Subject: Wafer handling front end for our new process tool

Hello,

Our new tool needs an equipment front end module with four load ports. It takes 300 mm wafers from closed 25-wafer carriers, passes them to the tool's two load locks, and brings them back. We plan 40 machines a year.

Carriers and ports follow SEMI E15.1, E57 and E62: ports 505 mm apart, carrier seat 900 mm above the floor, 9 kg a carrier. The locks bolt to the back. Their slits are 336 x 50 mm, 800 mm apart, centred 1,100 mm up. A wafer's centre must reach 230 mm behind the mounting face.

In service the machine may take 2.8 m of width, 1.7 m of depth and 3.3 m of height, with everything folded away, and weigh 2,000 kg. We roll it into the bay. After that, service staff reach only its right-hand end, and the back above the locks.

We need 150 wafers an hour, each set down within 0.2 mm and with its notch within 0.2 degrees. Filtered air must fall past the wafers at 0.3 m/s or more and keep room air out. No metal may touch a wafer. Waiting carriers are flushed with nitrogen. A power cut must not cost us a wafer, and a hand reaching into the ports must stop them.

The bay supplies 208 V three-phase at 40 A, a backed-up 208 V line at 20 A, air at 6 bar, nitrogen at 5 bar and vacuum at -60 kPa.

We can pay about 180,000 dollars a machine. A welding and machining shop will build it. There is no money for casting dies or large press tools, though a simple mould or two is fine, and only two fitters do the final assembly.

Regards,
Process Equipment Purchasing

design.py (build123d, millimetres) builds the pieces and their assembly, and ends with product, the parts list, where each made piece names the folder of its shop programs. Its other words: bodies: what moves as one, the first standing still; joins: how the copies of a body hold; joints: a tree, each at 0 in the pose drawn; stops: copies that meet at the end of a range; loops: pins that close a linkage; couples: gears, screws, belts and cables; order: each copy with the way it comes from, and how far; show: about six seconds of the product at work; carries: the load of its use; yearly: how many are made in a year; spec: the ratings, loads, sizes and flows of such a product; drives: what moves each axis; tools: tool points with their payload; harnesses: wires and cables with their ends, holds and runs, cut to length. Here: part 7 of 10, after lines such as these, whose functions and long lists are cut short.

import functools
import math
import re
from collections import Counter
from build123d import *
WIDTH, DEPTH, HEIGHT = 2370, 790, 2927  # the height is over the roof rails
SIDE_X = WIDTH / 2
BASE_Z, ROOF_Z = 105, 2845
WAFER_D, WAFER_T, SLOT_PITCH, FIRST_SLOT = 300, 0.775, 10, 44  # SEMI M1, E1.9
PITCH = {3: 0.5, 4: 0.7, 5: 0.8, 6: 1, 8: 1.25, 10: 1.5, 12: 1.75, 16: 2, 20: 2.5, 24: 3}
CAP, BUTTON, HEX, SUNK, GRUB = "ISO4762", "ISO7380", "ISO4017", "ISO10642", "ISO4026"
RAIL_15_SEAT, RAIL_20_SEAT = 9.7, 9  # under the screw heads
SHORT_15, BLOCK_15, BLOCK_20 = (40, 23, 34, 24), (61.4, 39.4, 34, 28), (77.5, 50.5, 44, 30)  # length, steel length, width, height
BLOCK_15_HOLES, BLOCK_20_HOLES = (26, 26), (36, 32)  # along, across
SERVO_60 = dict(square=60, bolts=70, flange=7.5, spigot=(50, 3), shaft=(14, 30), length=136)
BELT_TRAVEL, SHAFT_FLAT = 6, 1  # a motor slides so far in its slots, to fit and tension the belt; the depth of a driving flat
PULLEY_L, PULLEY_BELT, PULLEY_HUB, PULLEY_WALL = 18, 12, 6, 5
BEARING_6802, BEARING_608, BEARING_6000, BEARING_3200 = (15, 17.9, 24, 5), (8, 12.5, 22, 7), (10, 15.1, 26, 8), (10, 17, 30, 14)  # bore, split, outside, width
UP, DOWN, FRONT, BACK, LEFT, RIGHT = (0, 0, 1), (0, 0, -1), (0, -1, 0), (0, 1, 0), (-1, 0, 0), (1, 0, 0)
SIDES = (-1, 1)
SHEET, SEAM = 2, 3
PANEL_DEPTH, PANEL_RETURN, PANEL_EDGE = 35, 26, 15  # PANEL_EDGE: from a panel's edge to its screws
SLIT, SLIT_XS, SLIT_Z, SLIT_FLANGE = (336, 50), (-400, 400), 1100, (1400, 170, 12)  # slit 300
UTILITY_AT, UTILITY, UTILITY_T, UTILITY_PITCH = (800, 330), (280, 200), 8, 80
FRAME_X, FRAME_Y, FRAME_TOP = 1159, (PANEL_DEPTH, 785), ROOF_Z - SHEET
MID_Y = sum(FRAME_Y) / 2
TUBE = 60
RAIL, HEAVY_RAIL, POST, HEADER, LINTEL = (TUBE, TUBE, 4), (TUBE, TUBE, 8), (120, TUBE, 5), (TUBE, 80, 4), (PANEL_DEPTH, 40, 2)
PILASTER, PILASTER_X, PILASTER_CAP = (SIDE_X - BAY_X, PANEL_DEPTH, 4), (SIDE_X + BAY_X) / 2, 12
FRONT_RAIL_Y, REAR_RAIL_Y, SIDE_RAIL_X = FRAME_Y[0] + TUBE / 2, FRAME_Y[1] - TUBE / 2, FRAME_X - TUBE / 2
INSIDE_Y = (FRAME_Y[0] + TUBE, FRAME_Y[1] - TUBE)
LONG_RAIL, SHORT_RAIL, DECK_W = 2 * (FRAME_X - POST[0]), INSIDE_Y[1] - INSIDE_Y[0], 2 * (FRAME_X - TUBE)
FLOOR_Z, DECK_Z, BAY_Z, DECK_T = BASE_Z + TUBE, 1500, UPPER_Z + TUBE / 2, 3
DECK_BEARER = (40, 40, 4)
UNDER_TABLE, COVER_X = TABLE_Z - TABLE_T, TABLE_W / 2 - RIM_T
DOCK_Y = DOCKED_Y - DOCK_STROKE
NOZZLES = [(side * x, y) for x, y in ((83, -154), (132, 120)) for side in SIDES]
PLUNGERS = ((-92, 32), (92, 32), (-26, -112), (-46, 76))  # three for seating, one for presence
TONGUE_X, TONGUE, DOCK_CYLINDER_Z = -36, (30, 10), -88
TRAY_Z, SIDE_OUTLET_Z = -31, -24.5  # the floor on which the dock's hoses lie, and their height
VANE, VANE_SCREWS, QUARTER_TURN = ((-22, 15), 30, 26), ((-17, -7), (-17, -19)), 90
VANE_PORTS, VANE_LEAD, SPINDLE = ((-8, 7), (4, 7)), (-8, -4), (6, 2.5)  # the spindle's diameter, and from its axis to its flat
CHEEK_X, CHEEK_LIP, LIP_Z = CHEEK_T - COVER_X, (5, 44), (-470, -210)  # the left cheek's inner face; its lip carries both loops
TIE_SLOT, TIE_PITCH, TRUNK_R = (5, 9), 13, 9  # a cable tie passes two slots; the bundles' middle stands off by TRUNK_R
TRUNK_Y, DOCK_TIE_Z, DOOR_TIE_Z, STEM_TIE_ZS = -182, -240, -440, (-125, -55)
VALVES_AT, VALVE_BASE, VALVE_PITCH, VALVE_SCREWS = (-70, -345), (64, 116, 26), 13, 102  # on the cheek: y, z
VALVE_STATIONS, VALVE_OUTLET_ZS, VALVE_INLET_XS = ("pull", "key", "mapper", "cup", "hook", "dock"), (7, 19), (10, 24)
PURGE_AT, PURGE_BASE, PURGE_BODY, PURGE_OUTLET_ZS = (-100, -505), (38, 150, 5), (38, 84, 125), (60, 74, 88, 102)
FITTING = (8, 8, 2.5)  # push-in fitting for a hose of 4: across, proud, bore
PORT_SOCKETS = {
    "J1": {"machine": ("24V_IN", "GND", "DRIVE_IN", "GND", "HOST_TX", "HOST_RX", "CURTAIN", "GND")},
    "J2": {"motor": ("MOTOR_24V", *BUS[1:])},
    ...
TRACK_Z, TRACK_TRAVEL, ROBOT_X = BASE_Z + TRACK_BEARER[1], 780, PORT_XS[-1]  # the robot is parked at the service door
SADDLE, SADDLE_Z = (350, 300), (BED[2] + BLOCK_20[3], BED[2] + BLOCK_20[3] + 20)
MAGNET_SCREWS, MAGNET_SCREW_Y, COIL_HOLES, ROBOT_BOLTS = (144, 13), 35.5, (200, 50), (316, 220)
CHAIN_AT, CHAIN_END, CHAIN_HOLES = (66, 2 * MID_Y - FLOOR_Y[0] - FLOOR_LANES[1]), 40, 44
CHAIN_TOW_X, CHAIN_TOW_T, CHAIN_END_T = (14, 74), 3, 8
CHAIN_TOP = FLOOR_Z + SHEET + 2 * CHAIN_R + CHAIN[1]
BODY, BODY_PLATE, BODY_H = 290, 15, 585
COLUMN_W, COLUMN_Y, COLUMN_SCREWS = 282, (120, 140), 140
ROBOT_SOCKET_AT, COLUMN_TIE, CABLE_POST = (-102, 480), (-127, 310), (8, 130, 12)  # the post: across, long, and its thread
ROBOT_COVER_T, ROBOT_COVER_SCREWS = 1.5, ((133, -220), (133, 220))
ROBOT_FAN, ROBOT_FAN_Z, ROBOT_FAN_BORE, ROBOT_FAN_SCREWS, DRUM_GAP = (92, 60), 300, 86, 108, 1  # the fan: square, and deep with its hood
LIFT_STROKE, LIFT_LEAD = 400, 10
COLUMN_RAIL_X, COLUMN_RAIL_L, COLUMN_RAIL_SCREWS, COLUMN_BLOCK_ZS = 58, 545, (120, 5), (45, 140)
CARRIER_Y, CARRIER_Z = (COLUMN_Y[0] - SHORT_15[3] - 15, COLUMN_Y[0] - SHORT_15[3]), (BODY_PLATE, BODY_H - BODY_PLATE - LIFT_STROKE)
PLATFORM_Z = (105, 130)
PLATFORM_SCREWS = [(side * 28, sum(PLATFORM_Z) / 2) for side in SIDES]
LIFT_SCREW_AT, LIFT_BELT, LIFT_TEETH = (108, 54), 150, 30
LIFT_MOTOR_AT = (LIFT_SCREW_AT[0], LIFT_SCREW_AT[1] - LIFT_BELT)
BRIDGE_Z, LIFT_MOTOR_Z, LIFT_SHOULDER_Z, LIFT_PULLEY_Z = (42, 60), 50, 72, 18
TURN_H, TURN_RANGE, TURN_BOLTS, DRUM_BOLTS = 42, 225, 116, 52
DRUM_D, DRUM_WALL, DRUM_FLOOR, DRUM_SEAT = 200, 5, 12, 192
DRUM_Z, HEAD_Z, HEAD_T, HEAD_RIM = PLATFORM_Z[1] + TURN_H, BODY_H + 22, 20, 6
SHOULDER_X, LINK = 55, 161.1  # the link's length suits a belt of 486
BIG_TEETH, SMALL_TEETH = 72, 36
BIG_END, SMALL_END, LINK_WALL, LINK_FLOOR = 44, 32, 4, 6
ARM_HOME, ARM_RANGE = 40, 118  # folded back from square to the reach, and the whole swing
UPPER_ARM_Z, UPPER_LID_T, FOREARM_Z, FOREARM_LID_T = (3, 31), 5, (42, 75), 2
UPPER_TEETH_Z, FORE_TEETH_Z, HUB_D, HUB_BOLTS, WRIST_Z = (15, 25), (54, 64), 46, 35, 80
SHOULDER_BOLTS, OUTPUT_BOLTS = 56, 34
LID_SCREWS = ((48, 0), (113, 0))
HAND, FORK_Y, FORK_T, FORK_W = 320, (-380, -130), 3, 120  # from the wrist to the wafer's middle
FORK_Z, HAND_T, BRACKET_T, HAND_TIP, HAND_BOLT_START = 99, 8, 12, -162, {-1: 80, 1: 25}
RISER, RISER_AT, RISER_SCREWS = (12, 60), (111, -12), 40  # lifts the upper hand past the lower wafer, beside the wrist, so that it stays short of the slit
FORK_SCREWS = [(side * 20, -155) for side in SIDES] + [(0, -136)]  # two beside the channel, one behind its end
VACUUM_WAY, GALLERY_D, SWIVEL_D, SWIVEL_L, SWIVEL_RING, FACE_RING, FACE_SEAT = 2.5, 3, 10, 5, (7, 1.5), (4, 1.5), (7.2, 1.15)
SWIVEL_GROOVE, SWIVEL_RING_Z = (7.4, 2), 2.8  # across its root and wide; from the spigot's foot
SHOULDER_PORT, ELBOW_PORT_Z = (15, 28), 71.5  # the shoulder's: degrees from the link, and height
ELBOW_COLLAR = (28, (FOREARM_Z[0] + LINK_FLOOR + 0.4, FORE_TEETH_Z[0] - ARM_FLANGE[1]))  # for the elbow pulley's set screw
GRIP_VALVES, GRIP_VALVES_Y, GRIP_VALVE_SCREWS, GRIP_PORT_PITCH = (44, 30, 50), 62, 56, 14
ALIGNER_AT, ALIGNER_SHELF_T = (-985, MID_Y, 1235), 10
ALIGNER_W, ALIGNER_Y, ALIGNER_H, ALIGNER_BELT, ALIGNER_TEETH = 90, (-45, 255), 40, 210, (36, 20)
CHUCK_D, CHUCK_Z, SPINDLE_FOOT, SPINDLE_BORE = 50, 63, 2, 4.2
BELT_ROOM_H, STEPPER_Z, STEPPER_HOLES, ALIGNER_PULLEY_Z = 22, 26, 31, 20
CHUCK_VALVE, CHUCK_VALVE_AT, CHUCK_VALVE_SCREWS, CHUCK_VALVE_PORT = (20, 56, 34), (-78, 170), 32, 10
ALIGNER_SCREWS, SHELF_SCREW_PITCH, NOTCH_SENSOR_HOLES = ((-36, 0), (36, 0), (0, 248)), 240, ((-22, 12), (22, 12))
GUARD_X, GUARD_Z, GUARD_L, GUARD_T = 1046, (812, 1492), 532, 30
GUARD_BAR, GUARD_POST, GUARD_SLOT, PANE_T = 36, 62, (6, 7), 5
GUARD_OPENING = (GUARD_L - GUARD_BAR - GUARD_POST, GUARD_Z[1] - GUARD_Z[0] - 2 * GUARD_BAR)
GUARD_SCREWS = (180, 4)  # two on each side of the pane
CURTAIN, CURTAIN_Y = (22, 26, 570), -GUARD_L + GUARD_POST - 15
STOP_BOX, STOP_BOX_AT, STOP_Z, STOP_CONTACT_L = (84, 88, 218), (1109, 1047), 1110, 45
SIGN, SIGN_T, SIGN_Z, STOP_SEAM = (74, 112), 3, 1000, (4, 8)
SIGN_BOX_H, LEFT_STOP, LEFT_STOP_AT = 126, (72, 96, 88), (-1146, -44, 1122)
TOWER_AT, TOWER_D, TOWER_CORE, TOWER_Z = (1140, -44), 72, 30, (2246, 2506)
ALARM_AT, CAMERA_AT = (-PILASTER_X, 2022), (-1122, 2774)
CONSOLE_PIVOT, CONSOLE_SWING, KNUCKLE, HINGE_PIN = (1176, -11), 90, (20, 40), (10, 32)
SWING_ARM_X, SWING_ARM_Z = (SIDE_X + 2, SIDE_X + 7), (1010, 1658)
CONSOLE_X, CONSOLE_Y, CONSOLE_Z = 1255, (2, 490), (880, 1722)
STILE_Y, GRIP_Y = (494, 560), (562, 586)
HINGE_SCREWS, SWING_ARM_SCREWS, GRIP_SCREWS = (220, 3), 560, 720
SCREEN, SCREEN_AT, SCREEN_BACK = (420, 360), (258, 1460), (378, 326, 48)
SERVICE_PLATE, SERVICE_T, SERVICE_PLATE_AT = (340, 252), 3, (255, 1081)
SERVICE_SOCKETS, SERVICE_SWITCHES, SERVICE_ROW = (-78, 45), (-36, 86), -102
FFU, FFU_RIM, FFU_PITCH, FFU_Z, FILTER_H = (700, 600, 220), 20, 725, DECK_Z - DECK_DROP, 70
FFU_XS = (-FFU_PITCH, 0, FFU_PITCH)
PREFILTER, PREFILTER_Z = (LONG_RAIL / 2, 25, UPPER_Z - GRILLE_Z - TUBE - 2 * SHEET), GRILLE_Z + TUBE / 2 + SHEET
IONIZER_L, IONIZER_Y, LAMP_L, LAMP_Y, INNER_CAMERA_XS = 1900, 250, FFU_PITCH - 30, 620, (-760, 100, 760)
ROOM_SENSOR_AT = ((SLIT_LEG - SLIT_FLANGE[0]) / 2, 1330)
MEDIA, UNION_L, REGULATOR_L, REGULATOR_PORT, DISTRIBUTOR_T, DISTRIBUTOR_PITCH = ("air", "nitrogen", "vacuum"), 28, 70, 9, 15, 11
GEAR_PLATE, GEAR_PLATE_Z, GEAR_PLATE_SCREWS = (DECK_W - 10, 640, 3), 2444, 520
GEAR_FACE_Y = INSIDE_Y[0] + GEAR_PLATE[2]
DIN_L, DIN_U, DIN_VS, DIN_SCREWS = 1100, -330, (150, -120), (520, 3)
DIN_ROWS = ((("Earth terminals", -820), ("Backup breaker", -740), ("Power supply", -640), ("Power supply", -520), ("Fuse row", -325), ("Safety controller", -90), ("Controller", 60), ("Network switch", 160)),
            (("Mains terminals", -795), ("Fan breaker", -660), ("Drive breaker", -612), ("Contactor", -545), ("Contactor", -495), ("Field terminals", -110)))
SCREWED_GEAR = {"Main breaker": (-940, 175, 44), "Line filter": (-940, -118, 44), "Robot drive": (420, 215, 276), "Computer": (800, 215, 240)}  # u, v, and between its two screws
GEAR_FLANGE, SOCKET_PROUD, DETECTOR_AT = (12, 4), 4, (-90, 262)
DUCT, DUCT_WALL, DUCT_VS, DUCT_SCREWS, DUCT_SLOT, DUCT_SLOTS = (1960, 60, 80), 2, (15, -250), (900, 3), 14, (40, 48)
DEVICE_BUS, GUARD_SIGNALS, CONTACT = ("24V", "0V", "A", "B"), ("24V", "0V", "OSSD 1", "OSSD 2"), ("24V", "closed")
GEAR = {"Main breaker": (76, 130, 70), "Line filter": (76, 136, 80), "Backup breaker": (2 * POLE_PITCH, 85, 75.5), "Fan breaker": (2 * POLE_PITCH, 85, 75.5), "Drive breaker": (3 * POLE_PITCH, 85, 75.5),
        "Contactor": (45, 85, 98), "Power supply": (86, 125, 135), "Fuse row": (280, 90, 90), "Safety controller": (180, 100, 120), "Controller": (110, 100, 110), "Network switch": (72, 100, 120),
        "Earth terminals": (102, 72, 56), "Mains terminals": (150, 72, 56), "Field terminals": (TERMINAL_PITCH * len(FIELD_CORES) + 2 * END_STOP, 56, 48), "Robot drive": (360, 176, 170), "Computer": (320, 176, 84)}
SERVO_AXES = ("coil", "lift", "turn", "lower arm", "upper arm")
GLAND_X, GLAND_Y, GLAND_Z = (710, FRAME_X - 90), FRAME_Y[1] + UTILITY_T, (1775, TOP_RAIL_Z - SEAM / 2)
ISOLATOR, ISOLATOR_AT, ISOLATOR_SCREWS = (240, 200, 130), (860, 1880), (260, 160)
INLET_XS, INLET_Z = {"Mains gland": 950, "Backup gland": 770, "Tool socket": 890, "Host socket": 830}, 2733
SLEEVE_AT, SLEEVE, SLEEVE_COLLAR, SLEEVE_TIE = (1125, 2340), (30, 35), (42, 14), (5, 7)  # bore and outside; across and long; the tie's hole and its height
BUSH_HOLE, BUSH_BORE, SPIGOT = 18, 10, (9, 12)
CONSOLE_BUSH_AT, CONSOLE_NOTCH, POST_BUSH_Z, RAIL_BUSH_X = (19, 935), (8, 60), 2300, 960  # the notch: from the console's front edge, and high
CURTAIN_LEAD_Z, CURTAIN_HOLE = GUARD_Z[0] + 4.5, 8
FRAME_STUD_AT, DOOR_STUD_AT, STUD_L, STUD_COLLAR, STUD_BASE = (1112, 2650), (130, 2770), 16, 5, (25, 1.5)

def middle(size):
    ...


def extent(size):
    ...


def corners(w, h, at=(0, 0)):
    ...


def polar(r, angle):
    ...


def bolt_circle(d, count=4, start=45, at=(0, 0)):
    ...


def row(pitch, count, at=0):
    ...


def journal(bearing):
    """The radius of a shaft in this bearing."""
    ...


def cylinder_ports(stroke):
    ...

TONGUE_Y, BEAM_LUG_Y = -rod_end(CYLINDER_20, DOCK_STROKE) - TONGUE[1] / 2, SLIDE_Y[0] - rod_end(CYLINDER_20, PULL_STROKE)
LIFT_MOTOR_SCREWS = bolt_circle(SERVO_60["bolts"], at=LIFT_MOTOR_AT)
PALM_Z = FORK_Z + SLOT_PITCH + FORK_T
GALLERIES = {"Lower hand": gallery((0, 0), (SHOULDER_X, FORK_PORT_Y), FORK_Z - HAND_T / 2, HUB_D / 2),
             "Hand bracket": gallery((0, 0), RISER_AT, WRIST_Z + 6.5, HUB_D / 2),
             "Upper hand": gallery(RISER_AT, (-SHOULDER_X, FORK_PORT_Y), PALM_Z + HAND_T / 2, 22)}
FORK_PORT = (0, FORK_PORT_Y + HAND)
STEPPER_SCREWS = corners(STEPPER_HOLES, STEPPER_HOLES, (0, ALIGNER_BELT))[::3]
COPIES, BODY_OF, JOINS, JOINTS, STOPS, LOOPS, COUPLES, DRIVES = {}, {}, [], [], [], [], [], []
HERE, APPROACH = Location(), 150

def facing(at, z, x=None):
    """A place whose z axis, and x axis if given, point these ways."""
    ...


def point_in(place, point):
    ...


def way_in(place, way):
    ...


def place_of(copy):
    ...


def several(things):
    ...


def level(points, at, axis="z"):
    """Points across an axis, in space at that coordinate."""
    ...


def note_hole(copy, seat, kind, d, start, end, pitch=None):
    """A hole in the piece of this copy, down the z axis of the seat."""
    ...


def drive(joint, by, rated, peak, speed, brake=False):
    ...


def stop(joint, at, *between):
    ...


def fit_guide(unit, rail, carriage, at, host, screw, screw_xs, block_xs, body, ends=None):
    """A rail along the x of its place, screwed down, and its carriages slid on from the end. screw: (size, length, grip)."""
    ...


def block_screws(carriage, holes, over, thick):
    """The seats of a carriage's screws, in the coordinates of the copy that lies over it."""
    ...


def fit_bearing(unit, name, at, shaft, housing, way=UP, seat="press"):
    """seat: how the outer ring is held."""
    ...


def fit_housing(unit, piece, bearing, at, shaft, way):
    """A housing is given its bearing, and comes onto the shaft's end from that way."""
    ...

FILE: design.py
def fit_track_chain(machine, saddle):
    moving = Pos(ROBOT_X - CHAIN_AT[0], 0, CHAIN_TOP - FLOOR_Z - SHEET)
    chain, end = machine.put_bought(["Track chain", ("Chain end", "saddle", moving)], Pos(*CHAIN_AT, FLOOR_Z + SHEET), [(0, 0, 20), (0, APPROACH, 0)])
    machine.screw(BUTTON, 5, 10, [(-CHAIN_END / 2, y, 5) for y in row(CHAIN_HOLES, 2)], DOWN, chain, "Floor plate-2", 5, back=40)
    tow = machine.put("Chain tow", place_of(saddle), RIGHT, "saddle")
    machine.screw(BUTTON, 5, 16, [(x, SADDLE[1] / 2 + CHAIN_TOW_T, middle(SADDLE_Z)) for x in row(CHAIN_HOLES, 2, middle(CHAIN_TOW_X))], FRONT, tow, saddle, CHAIN_TOW_T)
    machine.screw(BUTTON, 5, 10, block_screws(end, [(middle(CHAIN_TOW_X), y) for y in row(CHAIN_HOLES, 2)], tow, CHAIN_END_T + CHAIN_TOW_T), DOWN, tow, end, CHAIN_TOW_T)
    machine.screw_in("Robot plug", place_of("Robot socket-1") * Pos(0, 0, 20) * Rot(Z=180), "Robot socket-1", 12)


def fit_arm(head, plate, side, name):
    """Equal links and belts of 2:1 and 1:2 keep the fork on a straight line."""
    upper, fore, hand = f"{name} arm", f"{name} elbow", f"{name} wrist"
    angle = 90 - side * (90 - ARM_HOME)
    shoulder = head.within(Pos(side * SHOULDER_X, 0) * Rot(Z=angle), upper)
    elbow = shoulder.within(Pos(LINK, 0) * Rot(Z=180 - 2 * angle), fore)
    wrist = elbow.within(Pos(LINK, 0) * Rot(Z=angle - 180), hand)
    case, output = shoulder.put_bought([("Arm actuator case", "drum"), "Arm actuator output"], Pos(0, 0, -HEAD_T), DOWN)
    standing = shoulder.put("Shoulder pulley", body="drum")
    shoulder.screw(CAP, 4, 45, level(bolt_circle(SHOULDER_BOLTS, 3, 0), UPPER_TEETH_Z[1] - 5), DOWN, [standing, plate], case, UPPER_TEETH_Z[1] - 5 + HEAD_T, sink=5)
    shaft, tray = shoulder.put("Shoulder shaft", Rot(Z=SHOULDER_PORT[0])), shoulder.put("Upper arm")
    pivot = shoulder.put("Elbow post", Pos(LINK, 0), DOWN, press=tray)
    elbow_hub = fit_hub(elbow, f"{name} elbow hub", "Elbow hub", pivot, UPPER_TEETH_Z[0], FOREARM_Z[0])
    first = shoulder.put("Arm belt", Pos(0, 0, middle(UPPER_TEETH_Z)) * Rot(X=90 + 90 * side), "wound")
    lid, top = shoulder.put("Upper arm lid"), UPPER_ARM_Z[1] + UPPER_LID_T
    shoulder.screw(CAP, 4, 60, level(bolt_circle(OUTPUT_BOLTS, 3, 60), top), DOWN, [lid, shaft], output, top + HEAD_T - 4)
    shoulder.screw(CAP, 4, 16, level(LID_SCREWS, top), DOWN, lid, tray, UPPER_LID_T)
    forearm = elbow.put("Forearm")
    elbow.screw(CAP, 3, 12, level(bolt_circle(HUB_BOLTS, 3, 0), FOREARM_Z[0] + LINK_FLOOR), DOWN, forearm, elbow_hub, LINK_FLOOR)
    small = elbow.put("Elbow pulley", Rot(Z=20), body=upper)
    elbow.screw(GRUB, 3, 6, [(journal(BEARING_6802) + 6, 0, middle(ELBOW_COLLAR[1]))], LEFT, [], small, -1, back=5)
    wrist_post = elbow.put("Wrist post", Pos(LINK, 0), press=forearm)
    wrist_hub = fit_hub(wrist.within(Rot(Z=HAND_BOLT_START[side])), f"{name} wrist hub", "Wrist hub", wrist_post, FORE_TEETH_Z[0], WRIST_Z)
    second = elbow.put("Arm belt", Pos(LINK, 0, middle(FORE_TEETH_Z)) * Rot(Z=180) * Rot(X=90 - 90 * side), "wound")
    shoulder.put("Swivel ring", Pos(LINK, 0, FORE_TEETH_Z[1] + SWIVEL_RING_Z))
    elbow.put("Swivel ring", Pos(LINK, 0, WRIST_Z + SWIVEL_RING_Z))
    cover = elbow.put("Forearm lid")
    elbow.screw(BUTTON, 3, 8, level(LID_SCREWS, FOREARM_Z[1] + FOREARM_LID_T), DOWN, cover, forearm, FOREARM_LID_T)
    wire_arm(name.capitalize(), shoulder, elbow, side)
    axis = (0, 0, -side)
    shoulder.joint(upper, "hinge", "drum", upper, (0, 0, -HEAD_T), axis, (0, ARM_RANGE))
    elbow.joint(fore, "hinge", upper, fore, (0, 0, UPPER_ARM_Z[1]), axis, (-2 * ARM_RANGE, 0))
    wrist.joint(hand, "hinge", fore, hand, (0, 0, FORE_TEETH_Z[1]), axis, (0, ARM_RANGE))
    COUPLES.append({"follows": fore, "drive": upper, "ratio": -BIG_TEETH / SMALL_TEETH, "between": [elbow_hub, standing], "belt": first, "planet": True})
    COUPLES.append({"follows": hand, "drive": fore, "ratio": -SMALL_TEETH / BIG_TEETH, "between": [wrist_hub, small], "belt": second, "planet": True})
    drive(upper, [case, output], 5.4, 18, 180)
    return wrist, wrist_hub


def put_hand(unit, piece):
    """A sealed set screw plugs its gallery."""
    copy, (mouth, end) = unit.put(piece), GALLERIES[piece]
    unit.screw(GRUB, 4, 6, [mouth], tuple((Vector(end) - Vector(mouth)).normalized()), [], copy, -1)
    return copy


def fit_fork(unit, name, at, way, hand):
    """Fork and sole are bonded on the bench, then screwed to the hand over a ring."""
    face = FORK_T * (way == DOWN)
    unit.put("Face ring", at * Pos(*FORK_PORT, face - way[2] * FACE_SEAT[1] / 2), way)
    bench = unit.aside(f"{name.lower()} fork", at)
    sole = bench.put(f"{name} sole")
    blade = bench.put(f"{name} fork", glue=sole)
    unit.mount(bench, way)
    unit.screw(BUTTON, 3, 8, [(x, y + HAND, FORK_T - face) for x, y in FORK_SCREWS], tuple(-Vector(way)), [blade, sole], hand, FORK_T)


def fit_hand(side, wrist, wrist_hub):
    holder, top = put_hand(wrist, "Lower hand" if side < 0 else "Hand bracket"), FORK_Z if side < 0 else WRIST_Z + BRACKET_T
    wrist.screw(CAP, 3, 12, level(bolt_circle(HUB_BOLTS, 3, HAND_BOLT_START[side]), WRIST_Z + 6), DOWN, holder, wrist_hub, 6, sink=top - WRIST_Z - 6)
    if side < 0:
        fit_fork(wrist, "Lower", Pos(SHOULDER_X, -HAND, FORK_Z), UP, holder)
    else:
        wrist.put("Face ring", Pos(*RISER_AT, PALM_Z - FACE_SEAT[1] / 2))
        palm = wrist.aside("upper hand")
        top_plate = put_hand(palm, "Upper hand")
        fit_fork(palm, "Upper", Pos(-SHOULDER_X, -HAND, PALM_Z - FORK_T), DOWN, top_plate)
        wrist.mount(palm, UP)
        wrist.screw(BUTTON, 4, 16, [(RISER_AT[0], y, PALM_Z + HAND_T) for y in row(RISER_SCREWS, 2, RISER_AT[1])], DOWN, top_plate, holder, HAND_T)


def fit_hub(unit, name, piece, on, low, top):
    """A hub is given its two bearings, and pressed on its post."""
    bench = unit.aside(name)
    copy = bench.put(piece)
    for z, way in ((low, DOWN), (top - BEARING_6802[3], UP)):
        fit_bearing(bench, "Arm", Pos(0, 0, z), on, copy, way)
    unit.mount(bench, UP)
    return copy


def fit_lift_drive(robot, base):
    """Gives the ball screw and the platform on its nut."""
    unit = robot.aside("lift drive")
    bridge = unit.put("Lift bridge")
    support, sleeve = unit.put_bought(["Support case", ("Support sleeve", "lift screw")], Pos(*LIFT_SCREW_AT, BRIDGE_Z[1]))
    unit.screw(CAP, 4, 20, level(bolt_circle(44), 10), DOWN, support, bridge, 10)
    case, shaft = unit.put_bought(["Lift motor case", ("Lift motor shaft", "lift motor")], facing((*LIFT_MOTOR_AT, LIFT_MOTOR_Z), DOWN, FRONT))
    unit.screw(CAP, 5, 16, level(LIFT_MOTOR_SCREWS, BRIDGE_Z[0]), UP, bridge, case, LIFT_MOTOR_Z - BRIDGE_Z[0], back=20, slotted=True)
    platform = unit.put("Lift platform", body="lift")
    spindle, nut = unit.put_bought([("Lift ball screw", "lift screw", Pos(0, 0, LIFT_SHOULDER_Z)), ("Lift ball nut", "lift", Pos(0, 0, PLATFORM_Z[1]))], Pos(*LIFT_SCREW_AT))
    JOINS.append([sleeve, spindle, "press"])
    unit.screw(CAP, 5, 20, level(bolt_circle(38), 10), DOWN, nut, platform, 10)
    pulleys = [unit.put_pulley(f"Lift {name} pulley", facing((*at, LIFT_PULLEY_Z + PULLEY_L), DOWN, way), DOWN, on, d, SHAFT_FLAT)
               for name, at, way, on, d in (("motor", LIFT_MOTOR_AT, BACK, shaft, SERVO_60["shaft"][0]), ("screw", LIFT_SCREW_AT, FRONT, spindle, 10))]
    belt = unit.put("Lift belt", Pos(*LIFT_MOTOR_AT, LIFT_PULLEY_Z + PULLEY_L - PULLEY_BELT) * Rot(Z=90), "wound")
    robot.mount(unit, UP)
    robot.screw(CAP, 6, 20, [(LIFT_SCREW_AT[0], y, 7) for y in (LIFT_MOTOR_AT[1] - 39, LIFT_SCREW_AT[1] + 39)], UP, base, bridge, BODY_PLATE - 7, sink=7)
    robot.joint("lift screw", "hinge", "saddle", "lift screw", (*LIFT_SCREW_AT, BRIDGE_Z[1]), DOWN)
    robot.joint("lift motor", "hinge", "saddle", "lift motor", (*LIFT_MOTOR_AT, LIFT_MOTOR_Z), DOWN)
    COUPLES.append({"follows": "lift screw", "drive": "lift", "ratio": 360 / LIFT_LEAD, "between": [spindle, nut], "unit": True})
    COUPLES.append({"follows": "lift motor", "drive": "lift screw", "between": pulleys, "belt": belt})
    drive("lift", [case, shaft], 715, 2100, 450, brake=True)
    return spindle, platform


def fit_robot(machine, saddle):
    robot = machine.aside("robot", Pos(ROBOT_X, MID_Y, TRACK_Z + SADDLE_Z[1]), "saddle")
    robot.joint("lift", "slide", "saddle", "lift", (0, COLUMN_Y[0], middle(CARRIER_Z)), UP, (0, LIFT_STROKE))
    robot.joint("turn", "hinge", "lift", "drum", (0, 0, DRUM_Z), UP, (-TURN_RANGE, TURN_RANGE))
    base, column, carriages = robot.put("Robot base"), robot.put("Robot column"), []
    robot.screw(CAP, 8, 25, [(x, middle(COLUMN_Y), 9) for x in row(COLUMN_SCREWS, 2)], UP, base, column, BODY_PLATE - 9, sink=9)
    robot.screw_in("Robot socket", facing((ROBOT_SOCKET_AT[0], COLUMN_Y[1], ROBOT_SOCKET_AT[1]), BACK, UP), column, extent(COLUMN_Y))
    fan = robot.put("Robot fan", facing((0, COLUMN_Y[1], ROBOT_FAN_Z), BACK, LEFT), BACK)
    robot.screw(BUTTON, 4, 10, [(0, v, 3) for v in row(ROBOT_FAN_SCREWS, 2)], DOWN, fan, column, 3)
    for side in SIDES:
        at = facing((side * COLUMN_RAIL_X, COLUMN_Y[0], BODY_H / 2), FRONT, UP)
        carriages += fit_guide(robot, "Column rail", "Column carriage", at, column, (4, 20, RAIL_15_SEAT), row(*COLUMN_RAIL_SCREWS), [z - BODY_H / 2 for z in COLUMN_BLOCK_ZS], "lift", RIGHT)
    carrier = robot.put("Lift carrier", way=FRONT, body="lift")
    for carriage in carriages:
        robot.screw(CAP, 4, 16, block_screws(carriage, [(0, y) for y in row(BLOCK_15_HOLES[1], 2)], carrier, SHORT_15[3] + 10.5), BACK, carrier, carriage, 10.5, sink=4.5)
    spindle, platform = fit_lift_drive(robot, base)
    robot.screw(CAP, 8, 25, level(PLATFORM_SCREWS, CARRIER_Y[1] - 8, "y"), FRONT, carrier, platform, 7, sink=8, back=APPROACH)
    case, output = robot.put_bought([("Turn actuator case", "lift"), ("Turn actuator output", "drum")], Pos(0, 0, PLATFORM_Z[1]))
    robot.screw(CAP, 5, 20, level(bolt_circle(TURN_BOLTS), 10), DOWN, case, platform, 10)
    shell = robot.aside("drum weldment", body="drum")
    floor = shell.put("Drum floor", Pos(0, 0, DRUM_Z))
    drum = shell.put("Drum", Pos(0, 0, HEAD_Z), weld=floor)
    robot.mount(shell, UP)
    robot.screw(CAP, 6, 20, level(bolt_circle(DRUM_BOLTS), DRUM_FLOOR), DOWN, floor, output, DRUM_FLOOR)
    sleeve = robot.aside("robot sleeve", Pos(0, 0, BODY_H / 2))
    right = sleeve.put("Robot cover")
    left = sleeve.put("Robot cover", Rot(Y=180), LEFT, weld=right)
    robot.mount(sleeve, UP)
    for half in (left, right):
        robot.screw(BUTTON, 4, 10, level(ROBOT_COVER_SCREWS, COLUMN_Y[1] + ROBOT_COVER_T, "y"), FRONT, half, column, ROBOT_COVER_T)
    top = fit_housing(robot, "Robot top", "Top", Pos(*LIFT_SCREW_AT, BODY_H - BODY_PLATE), spindle, UP)
    robot.screw(CAP, 6, 20, [(x, middle(COLUMN_Y), BODY_H - 7) for x in row(COLUMN_SCREWS, 2)], DOWN, top, column, BODY_PLATE - 7, sink=7)
    head = robot.aside("arms", Pos(0, 0, HEAD_Z), "drum")
    plate, valves = head.put("Head plate"), head.put("Grip valves", facing((0, GRIP_VALVES_Y, -HEAD_T), DOWN, RIGHT), DOWN)
    head.screw(CAP, 4, 10, [(x, 0, 4) for x in row(GRIP_VALVE_SCREWS, 2)], DOWN, valves, plate, 4)
    head.screw_in("Cable post", facing((0, -10, -HEAD_T), DOWN), plate)
    note_hole(plate, place_of("Cable post-1"), "core", 6.8, 0, CABLE_POST[2] + 4)
    wrists = [fit_arm(head, plate, side, name) for side, name in zip(SIDES, ("lower", "upper"))]
    for side, wrist in zip(SIDES, wrists):
        fit_hand(side, *wrist)
    robot.mount(head, UP)
    for angle in (90, 210, 330):
        robot.screw(SUNK, 4, 16, [(*polar(DRUM_D / 2, angle), -(HEAD_T + HEAD_RIM) / 2)], (*polar(-1, angle), 0), drum, plate, (DRUM_D - DRUM_SEAT) / 2 + 0.2)
    wire_robot(robot)
    machine.mount(robot, [(0, 0, 10), (WIDTH, 0, 0)])
    machine.screw(CAP, 8, 30, level(corners(*ROBOT_BOLTS), BODY_PLATE), DOWN, base, saddle, BODY_PLATE)
    machine.put("Wafer", place_of("Lower fork-1") * Pos(0, 0, FORK_T), [(0, 0, 2), (0, -40, 0), (-400, 0, 0)], "lower wrist", rests="Lower fork-1")
    stop("lift", 0, carrier, base)
    stop("lift", LIFT_STROKE, carrier, top)
    drive("turn", [case, output], 25, 56, 360)


def fit_aligner(machine):
    unit = machine.aside("aligner", Pos(*ALIGNER_AT))
    body = unit.put("Aligner body")
    bench = unit.aside("aligner spindle")  # the upper bearing is pressed up to the collar first; the lower one goes in with the spindle's end on the anvil
    spindle = bench.put("Aligner spindle", body="aligner")
    fit_bearing(bench, "Arm", Pos(0, 0, ALIGNER_H - BEARING_6802[3]), spindle, body, DOWN)
    unit.mount(bench, UP)
    fit_bearing(unit, "Arm", Pos(0, 0, BELT_ROOM_H), spindle, body, DOWN)
    unit.put("Aligner chuck", Pos(0, 0, CHUCK_Z), body="aligner", press=spindle)
    case, shaft = unit.put_bought(["Stepper case", ("Stepper shaft", "aligner motor")], facing((0, ALIGNER_BELT, STEPPER_Z), DOWN))
    unit.screw(BUTTON, 3, 8, level(STEPPER_SCREWS, BELT_ROOM_H), UP, body, case, STEPPER_Z - BELT_ROOM_H, slotted=True)
    pulleys = [unit.put_pulley(piece, facing((0, y, ALIGNER_PULLEY_Z), DOWN, way), DOWN, on, d)
               for piece, y, way, on, d in (("Stepper pulley", ALIGNER_BELT, FRONT, shaft, 5), ("Spindle pulley", 0, BACK, spindle, BEARING_6802[0]))]
    belt = unit.put("Aligner belt", Pos(0, 0, ALIGNER_PULLEY_Z - PULLEY_BELT) * Rot(Z=90), "wound")
    sensor = unit.put("Notch sensor", Pos(0, WAFER_D / 2, ALIGNER_H))
    unit.screw(CAP, 4, 16, level(NOTCH_SENSOR_HOLES, 5), DOWN, sensor, body, 5)
    shelf = unit.put("Aligner shelf", way=DOWN)
    unit.screw(CAP, 5, 20, level(ALIGNER_SCREWS, -ALIGNER_SHELF_T), UP, shelf, body, ALIGNER_SHELF_T)
    foot = facing((0, 0, SPINDLE_FOOT), DOWN)
    union, rotor = unit.put_bought(["Union case", ("Union rotor", "aligner")], foot, DOWN)
    note_hole(spindle, place_of(rotor), "tap", 5, 0, 7, PITCH[5])
    unit.screw(CAP, 4, 10, [(18, 0, SPINDLE_FOOT + ALIGNER_SHELF_T + 3)], DOWN, union, shelf, 3)
    valve = unit.put("Chuck valve", facing((*CHUCK_VALVE_AT, -ALIGNER_SHELF_T), DOWN, LEFT), DOWN)
    unit.screw(CAP, 4, 10, [(x, 0, 4) for x in row(CHUCK_VALVE_SCREWS, 2)], DOWN, valve, shelf, 4)
    machine.mount(unit, [(0, 0, 40), (-300, 0, 0)])
    machine.screw(CAP, 6, 20, [(-SIDE_RAIL_X - ALIGNER_AT[0], y, 0) for y in row(SHELF_SCREW_PITCH, 2, middle(ALIGNER_Y))], DOWN, shelf, "Aligner rail-1", ALIGNER_SHELF_T)
    unit.joint("aligner", "hinge", "frame", "aligner", (0, 0, ALIGNER_H), UP)
    unit.joint("aligner motor", "hinge", "frame", "aligner motor", (0, ALIGNER_BELT, ALIGNER_H), UP)
    COUPLES.append({"follows": "aligner motor", "drive": "aligner", "between": pulleys, "belt": belt})
    drive("aligner", [case, shaft], 0.5, 0.75, 360)


def fit_air_system(machine):
    for k, x in enumerate(sorted(FFU_XS, key=abs, reverse=True)):
        fan = f"fan {k + 1}"
        panel, box, wheel = machine.put_bought(["Main filter", "Fan box", ("Fan wheel", fan)], Pos(x, MID_Y, FFU_Z), [(-x / 10, 0, 12), (0, DEPTH, 0)])
        machine.screw(CAP, 5, 16, [(x, y, -DECK_T) for y in row(FFU[1] - FFU_RIM, 2)], UP, "Fan deck-1", panel, DECK_T, back=APPROACH)
        machine.joint(fan, "hinge", "frame", fan, (x, MID_Y, FFU_Z + FFU[2] - 80), UP)
        drive(fan, [box, wheel], 1.1, 1.9, 10500)
    for x in row(PREFILTER[0], 2):
        machine.put("Prefilter", Pos(x, INSIDE_Y[0] + SHEET + PREFILTER[1] / 2, PREFILTER_Z), RIGHT, rests="Prefilter channel-1")
    for piece, y, off in (("Ionizer", IONIZER_Y, 26), ("Lamp", LAMP_Y, 0)):
        bar = machine.put(piece, facing((0, y, FFU_Z - DECK_T - DECK_BEARER[1]), DOWN), [(0, 0, -20), (WIDTH, 0, 0)])
        for k, side in enumerate(SIDES):
            machine.screw(BUTTON, 5, 10, [(side * FFU_PITCH / 2, side * off, 3)], DOWN, bar, f"Deck bearer-{k + 1}", 3, back=APPROACH)
    machine.screw_in("Camera", [facing((x, REAR_RAIL_Y, DECK_Z - TUBE), DOWN) for x in INNER_CAMERA_XS], "Rear deck rail-1", RAIL[2])
    machine.put_grommet((RAIL_BUSH_X, REAR_RAIL_Y, DECK_Z), UP, "Rear deck rail-1", RAIL[2])
    x, z = ROOM_SENSOR_AT
    machine.screw_in("Pressure sensor", facing((x, FRAME_Y[1] - SLIT_FLANGE[2], z), FRONT), "Slit flange-1", SLIT_FLANGE[2])
    machine.cable_hole(facing((x, FRAME_Y[1], z), FRONT), "Rear middle panel-1", 6, SHEET)

def fit_utilities(wall, panel):
    face = wall.within(facing((UTILITY_AT[0], SHEET, UTILITY_AT[1]), BACK, LEFT))
    plate = face.put("Utility panel", weld=panel)
    for piece, v in (("Utility union", 55), ("Regulator", -30)):
        face.screw_in(piece, [Pos(u, v, UTILITY_T) for u in row(UTILITY_PITCH, len(MEDIA))], plate, UTILITY_T)
    for medium, regulator in zip(MEDIA, last("Regulator", len(MEDIA))):
        outlet = face.at.inverse() * place_of(regulator) * facing((0, -REGULATOR_PORT, -REGULATOR_L), DOWN, LEFT)
        face.screw_in("Vacuum distributor" if medium == "vacuum" else "Port distributor", outlet, regulator)


def fit_electrics(machine):
    gear = machine.aside("electrical plate", facing((0, GEAR_FACE_Y, GEAR_PLATE_Z), BACK, LEFT))
    plate = gear.put("Gear plate")
    for v, devices in zip(DIN_VS, DIN_ROWS):
        rail = gear.put("Mounting rail", Pos(DIN_U, v))
        gear.screw(BUTTON, 5, 10, [(u, 0, 1) for u in row(*DIN_SCREWS)], DOWN, rail, plate, 1)
        for piece, u in devices:
            gear.put(piece, Pos(u, v), snap=rail)
    for v in DUCT_VS:
        gear.screw(BUTTON, 5, 10, [(u, 0, DUCT_WALL) for u in row(*DUCT_SCREWS)], DOWN, gear.put("Wiring duct", Pos(0, v)), plate, DUCT_WALL, slotted=True)
    for piece, (*at, across) in SCREWED_GEAR.items():
        gear.screw(BUTTON, 4, 10, [(side * across / 2, side * (GEAR[piece][1] + GEAR_FLANGE[0]) / 2, GEAR_FLANGE[1]) for side in SIDES], DOWN, gear.put(piece, Pos(*at)), plate, GEAR_FLANGE[1])
    gear.screw_in("Smoke detector", Pos(*DETECTOR_AT), plate, GEAR_PLATE[2])
    machine.mount(gear, [(0, 20, 0), (WIDTH, 0, 0)])
    for side, name in zip(SIDES, ("Left", "Right")):
        uprights, seat = [f"{name} front post-1", f"{name} pilaster-1"], facing((side * SLEEVE_AT[0], INSIDE_Y[0], SLEEVE_AT[1]), BACK, (-side, 0, 0))
        machine.screw(BUTTON, 6, 16, [(-side * (GEAR_PLATE[0] / 2 - 24), v, 0) for v in row(GEAR_PLATE_SCREWS, 2)], DOWN, plate, uprights[0], GEAR_PLATE[2])
        machine.cable_hole(seat, uprights[0], SLEEVE[1], TUBE)
        machine.cable_hole(seat * Pos(0, 0, -TUBE), uprights[1], SLEEVE[1] + 1, PILASTER[2])
        machine.put("Cable sleeve", seat, BACK, press=uprights[0])
    machine.screw_in("Frame earth stud", facing((FRAME_STUD_AT[0], INSIDE_Y[0], FRAME_STUD_AT[1]), BACK, LEFT), "Right front post-1", POST[2])
    machine.put_grommet((LONG_RAIL / 2, REAR_RAIL_Y, POST_BUSH_Z), LEFT, "Right rear post-1", POST[2])
    for piece, x in INLET_XS.items():
        machine.screw_in(piece, facing((x, GLAND_Y, INLET_Z), BACK), "Gland plate-1", UTILITY_T)
    isolator = machine.put("Isolator", facing((ISOLATOR_AT[0], GLAND_Y, ISOLATOR_AT[1]), BACK, LEFT), BACK)
    machine.screw(BUTTON, 6, 16, level(corners(*ISOLATOR_SCREWS)[::3], 6), DOWN, isolator, "Gland plate-1", 6)


def fit_guard(machine, side, upright):
    guard, end = machine.within(Pos(side * GUARD_X, 0, middle(GUARD_Z))), (extent(GUARD_Z) - GUARD_BAR) / 2
    mouth = facing((side * GUARD_X, 0, CURTAIN_LEAD_Z), FRONT)
    machine.cable_hole(mouth, upright, CURTAIN_HOLE, PILASTER[2])
    machine.put("Curtain grommet", mouth, FRONT, press=upright)
    bench = guard.aside(f"guard frame {upright}")
    stile, rails = bench.put("Guard stile", Pos(0, -GUARD_BAR / 2)), []
    for way in SIDES:
        rails.append(bench.put("Guard rail", Pos(0, (GUARD_POST - GUARD_L) / 2, way * end) * Rot(Y=90 - 90 * way), (0, 0, way), weld=stile))
    guard.mount(bench, FRONT)
    guard.screw(CAP, 5, 45, [(x, -GUARD_BAR / 2, z) for x, z in zip((8, -8, -8, 8), row(*GUARD_SCREWS))], BACK, stile, upright, GUARD_BAR)
    guard.put("Guard pane", Pos(0, -GUARD_BAR - GUARD_OPENING[0] / 2), FRONT)
    front = guard.put("Guard post", Pos(0, GUARD_POST / 2 - GUARD_L) * Rot(Y=90 - 90 * side), FRONT)
    for way, rail in zip(SIDES, rails):
        guard.screw(CAP, 5, 35, [(0, GUARD_POST / 2 - 20, side * way * end)], BACK, front, rail, 20, sink=GUARD_POST - 20)
    guard.put("Guard cap", Pos(0, GUARD_POST / 2 - GUARD_L, extent(GUARD_Z) / 2 - 3), press=front)
    bar = guard.put("Curtain sender" if side < 0 else "Curtain receiver", facing((-side * GUARD_T / 2, CURTAIN_Y, 0), (-side, 0, 0), UP), UP)
    guard.screw(BUTTON, 5, 12, [(z, 0, 6) for z in row(CURTAIN[2] + 26, 2)], DOWN, bar, front, 6)


def fit_pilaster_gear(machine):
    def button(v, depth):
        return [(piece, None, Pos(0, v, depth)) for piece in ("Stop body", "Stop shroud", "Stop mushroom")]
    left, right = "Left pilaster-1", "Right pilaster-1"
    for side, upright in zip(SIDES, (left, right)):
        fit_guard(machine, side, upright)
    for parts, x, z, upright in ((["Stop box"] + button(STOP_Z - STOP_BOX_AT[1], STOP_BOX[1]), *STOP_BOX_AT, right), (["Sign box"], -STOP_BOX_AT[0], SIGN_Z, left)):
        box, *_ = machine.put_bought(parts, facing((x, 0, z), FRONT), FRONT)
        machine.screw(BUTTON, 5, 10, [(0, v, 3) for v in row(80, 2, SIGN_Z - z)], DOWN, box, upright, 3, sink=STOP_BOX[1])
        machine.put("Stop sign", facing((x, -STOP_BOX[1], SIGN_Z), FRONT), FRONT, glue=box)
    station = machine.aside("left stop station", Pos(*LEFT_STOP_AT))
    bracket = station.put("Stop bracket")
    box, *_ = station.put_bought(["Left stop box"] + button(0, LEFT_STOP[1]), facing((0, 0, 0), FRONT), FRONT)
    station.screw(BUTTON, 4, 6, [(-LEFT_STOP[0] / 2 - SHEET, y, -25) for y in row(50, 2, -LEFT_STOP[1] / 2)], RIGHT, bracket, box, SHEET)
    machine.mount(station, FRONT)
    machine.screw(BUTTON, 5, 10, [(54, -LEFT_STOP_AT[1] - SHEET, z) for z in (-20, 130)], BACK, bracket, left, SHEET)
    alarm = machine.put("Fire alarm", facing((ALARM_AT[0], 0, ALARM_AT[1]), FRONT), FRONT)
    machine.screw(BUTTON, 5, 16, level(corners(100, 100), 10), DOWN, alarm, left, 10)
    machine.screw_in("Camera", facing((CAMERA_AT[0], 0, CAMERA_AT[1]), FRONT), left, PILASTER[2])
    lens, *_ = machine.put_bought(["Tower lens", "Tower body"], Pos(*TOWER_AT, TOWER_Z[0]), FRONT)
    machine.screw(CAP, 4, 45, [(TOWER_AT[0] - PILASTER_X + 26, PANEL_DEPTH / 2, TOWER_Z[0] - BASE_Z + z) for z in (40, 170)], FRONT, right, lens, PANEL_DEPTH)
    for (x, z), upright in (((STOP_BOX_AT[0], STOP_Z), right), (SLEEVE_AT, right), (LEFT_STOP_AT[::2], left), (ALARM_AT, left)):
        machine.cable_hole(facing((x, 0, z), FRONT), upright, SPIGOT[1] + 1, PILASTER[2])
    station.cable_hole(facing((0, -LEFT_STOP_AT[1] - SHEET, 0), FRONT), bracket, SPIGOT[1] + 1, SHEET)
    machine.put_grommet((SIDE_X, *CONSOLE_BUSH_AT), RIGHT, right, PILASTER[2])


def fit_console(machine):
    pivot = machine.within(Pos(*CONSOLE_PIVOT, middle(SWING_ARM_Z)))
    bar = pivot.put("Hinge bar", way=FRONT)
    pivot.screw(CAP, 6, 20, [(-1, -4, z) for z in row(*HINGE_SCREWS)], BACK, bar, "Right pilaster-1", 4 - CONSOLE_PIVOT[1], sink=7)
    console = machine.aside("console", body="console")
    face = console.within(Pos(CONSOLE_X, 0) * Rot(Z=90))
    case = face.put("Console case", Pos(middle(CONSOLE_Y), 0, middle(CONSOLE_Z)))
    screen, _ = face.put_bought(["Screen case", "Screen glass"], facing((SCREEN_AT[0], 0, SCREEN_AT[1]), FRONT), FRONT)
    face.screw(BUTTON, 4, 8, level(corners(SCREEN[0] - 20, 240, (SCREEN_AT[0] - middle(CONSOLE_Y), SCREEN_AT[1] - middle(CONSOLE_Z))), SHEET, "y"), FRONT, case, screen, SHEET)
    service = face.within(facing((SERVICE_PLATE_AT[0], 0, SERVICE_PLATE_AT[1]), FRONT))
    plate = service.put("Service plate")
    service.screw(BUTTON, 4, 8, level(corners(SERVICE_PLATE[0] - 20, SERVICE_PLATE[1] - 24), SERVICE_T), DOWN, plate, case, SERVICE_T)
    for piece, places in (("Service socket", SERVICE_SOCKETS), ("Service switch", SERVICE_SWITCHES)):
        service.screw_in(piece, [Pos(u, SERVICE_ROW, SERVICE_T) for u in places], plate, SERVICE_T)
    frame = console.aside("swing arm", Pos(*CONSOLE_PIVOT, middle(SWING_ARM_Z)))
    arm, knuckle_z, back = frame.put("Swing arm"), (extent(SWING_ARM_Z) - KNUCKLE[1]) / 2, SWING_ARM_X[0] - CONSOLE_PIVOT[0]
    frame.put("Hinge knuckle", [Pos(0, 0, side * knuckle_z) for side in SIDES], LEFT, weld=arm)
    console.mount(frame, LEFT)
    console.screw(SUNK, 5, 16, level(corners(extent(CONSOLE_Y) - 2 * PANEL_EDGE, SWING_ARM_SCREWS, (middle(CONSOLE_Y) - CONSOLE_PIVOT[1], 0)), back, "x"), RIGHT, arm, case, extent(SWING_ARM_X))
    handle = face.aside("console handle", Pos(0, 0, middle(CONSOLE_Z)))
    grip_y = (STILE_Y[1] + GRIP_Y[1]) / 2
    stile, grip = handle.put("Console stile", Pos(middle(STILE_Y), 0)), handle.put("Console grip", Pos(grip_y, 0), RIGHT)
    handle.screw(CAP, 4, 25, [(GRIP_Y[1] - grip_y - 6, 35, z) for z in row(GRIP_SCREWS, 2)], LEFT, grip, stile, GRIP_Y[1] - STILE_Y[1] - 6, sink=6)
    console.mount(handle, RIGHT)
    console.screw(SUNK, 5, 16, [(back, grip_y - CONSOLE_PIVOT[1], z) for z in row(SWING_ARM_SCREWS, 2)], RIGHT, arm, grip, extent(SWING_ARM_X))
    machine.mount(console, RIGHT)
    for side in SIDES:
        pivot.put("Hinge pin", facing((0, 0, side * extent(SWING_ARM_Z) / 2), (0, 0, -side)), (0, 0, side), press=bar)
    brake, = pivot.screw_in("Friction screw", facing((-KNUCKLE[0] / 2, 0, knuckle_z), LEFT), last("Hinge knuckle"), KNUCKLE[0] / 2)
    pivot.joint("console", "hinge", "frame", "console", (0, 0, 0), DOWN, (0, CONSOLE_SWING), holds_by=[brake, last("Hinge pin")])
    stop("console", CONSOLE_SWING, arm, bar)


# ---- Wiring and hoses
HARNESSES = []
HOSE, PURGE_HOSE, SUPPLY_HOSE = {"kind": "PU hose 4x2.5", "d": 4}, {"kind": "PFA hose 4x3", "d": 4}, {"kind": "PU hose 8x5", "d": 8}
ENCODER = ("5V", "common", "D+", "D-")
MOTOR_NETS, ENCODER_CABLE = ("U", "V", "W", "PE"), (ENCODER, "0.14 screened twisted robot cable", 3, 0.1)
ROBOT_CABLES = {  # nets, kind, diameter, amps. Each encoder has a cable of its own, whose screen ends on its plug's shell
    "lift": ((*MOTOR_NETS, "brake +", "brake -"), "0.5 screened robot cable", 6.6, 2.5),
    "turn": (MOTOR_NETS, "0.25 screened robot cable", 4.2, 1.5),
    "lower arm": (MOTOR_NETS, "0.14 screened PTFE robot cable", 3, 0.6),
    "upper arm": (MOTOR_NETS, "0.14 screened PTFE robot cable", 3, 0.6),
    "grip": (DEVICE_BUS, "0.14 twisted robot cable", 3, 0.1),
    **{f"{axis} encoder": ENCODER_CABLE for axis in SERVO_AXES[1:]},
}
CORE_COLOURS = ("brown", "blue", "black", "white", "grey", "pink", "violet", "orange", "yellow", "red", "green", "turquoise")
NETWORK_CABLE, USB_CABLE = {"kind": "Cat6 screened cable", "d": 4.5, "amps": 0.1}, {"kind": "USB cable", "d": 4, "amps": 0.5}
PLUG_LENGTHS = {"ferrule": 5, "ring": 11, "pluggable": 10, "RJ45": 22, "USB-A": 24, "D-sub": 34}
SERIAL_PINS = {"HOST_TX": "2", "HOST_RX": "3", "GND": "5"}  # TIA-574


def last(piece, count=None):
    """The copy of a piece that was fitted last, or so many of the last."""
    copies = [f"{piece}-{k + 1}" for k in range(len(COPIES[piece]))]
    return copies[-count:] if count else copies[-1]


def cores(nets, amps, first=0):
    return [[net, str(first + k + 1), str(k + 1), *(("green-yellow", 0) if net.endswith(" PE") else (CORE_COLOURS[k], load))] for k, (net, load) in enumerate(zip(nets, several(amps) * len(nets)))]


class Loom:
    """A harness. Holds and runs are in a unit's coordinates, each end in those of its copy. A number in a run is the free length to the next hold or end."""

    def __init__(self, name, unit, after):
        self.at, self.ends, self.holds, self.runs, self.cables, self.wires = unit.at, {}, {}, [], [], []
        HARNESSES.append({"name": name, "after": after, "ends": self.ends, "holds": self.holds, "runs": self.runs, "cables": self.cables, "wires": self.wires})

    def end(self, name, by, copy, at, out, **words):
        self.ends[name] = {"on": copy, "by": by, "at": point_in(place_of(copy), at), "out": way_in(place_of(copy), out), **words}

    def hose(self, name, source, user, size=HOSE):
        """Source and user are (copy, place, way out)."""
        self.end(f"{name} feed", "fitting", *source)
        self.end(name, "fitting", *user)
        self.cables.append({**size, "from": f"{name} feed", "to": name})

    def lead(self, name, copy, at, out, kind="0.14 robot cable", d=2.6, amps=0.05, threaded=False):
        """A unit's own lead, to its socket on the port's board. threaded: it passes a hole before it gets its housing."""
        ref, leads = next((ref, leads) for ref, leads in PORT_SOCKETS.items() if name in leads)
        first = sum(len(leads[other]) for other in list(leads)[:list(leads).index(name)])
        self.ends[ref] = {"board": last("Port board"), "ref": ref, "keyed": "by its length and a marker sleeve", "fitted_in_place": threaded}
        self.end(name, "lead", copy, at, out)
        self.cables.append({"kind": f"{len(leads[name])}x{kind}", "d": d, "from": ref, "to": name, "cores": cores(leads[name], amps, first)})

    def cable(self, name, source, user, nets, kind, d, amps):
        """A unit's own lead, potted into a socket."""
        self.end(f"{name} feed", "mould", *source)
        self.end(name, "lead", *user)
        self.link(name, f"{name} feed", name, nets, kind, d, amps)

    def link(self, name, start, end, nets, kind, d, amps, first=0):
        self.cables.append({"kind": f"{len(nets)}x{kind}", "d": d, "from": start, "to": end, "cores": cores([f"{name} {net}" for net in nets], amps, first)})

    def hold(self, name, at, along, **by):
        self.holds[name] = {**by, "at": point_in(self.at, at), "along": way_in(self.at, along)}

    def tape(self, name, copy, at, along):
        self.hold(name, at, along, by="tape", on=copy)

    def run(self, *via, **words):
        self.runs.append({"via": [point_in(self.at, stage) if isinstance(stage, tuple) else stage for stage in via], **words})

    def air_drive(self, station, copy, mouths, lead):
        """Both hoses of a cylinder or vane from its valve, and the lead of its switches."""
        for k, mouth in enumerate(mouths):
            self.hose(f"{station} {k + 1}", valve_outlet(station, k), (copy, *mouth))
        self.lead(station, copy, *lead)

    def cylinder(self, station, size, stroke):
        side = -size["square"] / 2
        self.air_drive(station, last(f"{station.capitalize()} cylinder"), [((u, side - FITTING[1], v), FRONT) for u, v in cylinder_ports(stroke)], ((8, side - 2, 22), FRONT))

    def vane(self, station, copy):
        self.air_drive(station, copy, [((*at, -VANE[2] - FITTING[1]), DOWN) for at in VANE_PORTS], ((*VANE_LEAD, -VANE[2]), DOWN))


def valve_outlet(station, k):
    return last("Valve block"), (-VALVE_BASE[0] / 2 - FITTING[1], row(VALVE_PITCH, len(VALVE_STATIONS))[VALVE_STATIONS.index(station)], VALVE_OUTLET_ZS[k]), LEFT


def wire_dock(port, n):
    """From the cheek in an S to the tongue, and on in the tray under the dock plate."""
    loom, base, z = Loom(f"Dock {n}", port, last("Dock cylinder")), last("Dock base"), SIDE_OUTLET_Z
    loom.vane("hook", last("Vane case", 2)[0])
    for k, nozzle in enumerate(last("Purge nozzle", len(NOZZLES))):
        loom.hose(f"purge {k + 1}", (last("Purge controller"), (0, PURGE_BODY[1] / 2 + FITTING[1], PURGE_OUTLET_ZS[k]), BACK), (nozzle, (4, 0, z), RIGHT), PURGE_HOSE)
    for k, (plunger, out) in enumerate(zip(last("Seat plunger", len(PLUNGERS)), (RIGHT, LEFT, BACK, LEFT))):
        loom.lead(f"plunger {k + 1}", plunger, (3 * out[0], 3 * out[1], z), out, d=2.2)
    loom.hold("cheek", (CHEEK_X + TRUNK_R, TRUNK_Y, DOCK_TIE_Z), UP, tie=last("Left port cheek"))
    loom.hold("tongue", (TONGUE_X - TONGUE[0] / 2 - TRUNK_R, TONGUE_Y, UNDER_TABLE - 8), UP, tie=last("Dock tongue"))
    loom.run("J7", 265, (-194, -70, -200), (-205, -145, -285), "cheek", cover="ties")
    for name, length in {"hook 1": 130, "hook 2": 130, "purge 1": 250, "purge 2": 255, "purge 3": 260, "purge 4": 265}.items():
        loom.run(f"{name} feed", length, "cheek")
    loom.run("cheek", 280, (-139, -185, -158), "tongue", cover="grey spiral")
    loom.at *= Pos(0, DOCK_Y)
    loom.tape("front", base, (-45, -30, TRAY_Z + 4), FRONT)
    loom.tape("right", base, (20, 28, TRAY_Z + 5.2), RIGHT)
    loom.run("tongue", 125, (-64, 22, z), "front")
    loom.run("tongue", 135, (-56, 32, -30), (-35, 28, z), "right")
    loom.run("tongue", 155, (-72, 72, z), (-95, 115, z), "purge 3")
    loom.run("tongue", 105, (-60, 30, -30), (-70, 20, z), "plunger 1")
    loom.run("tongue", 105, (-76, 62, -34), (-72, 78, z), "plunger 4")
    loom.run("front", 150, (-48, -130, z), "purge 1")
    loom.run("front", 190, (20, -110, z), "purge 2")
    loom.run("front", 100, "plunger 3")
    loom.run("right", 88, "plunger 2")
    loom.run("right", 100, (62, 45, z), (62, 64, -31), "hook 1")
    loom.run("right", 125, (70, 45, z), (68, 76, -27), "hook 2")
    loom.run("right", 75, (50, 50, z), "hook")
    loom.run("right", 170, (80, 44, z), (100, 105, z), "purge 4")
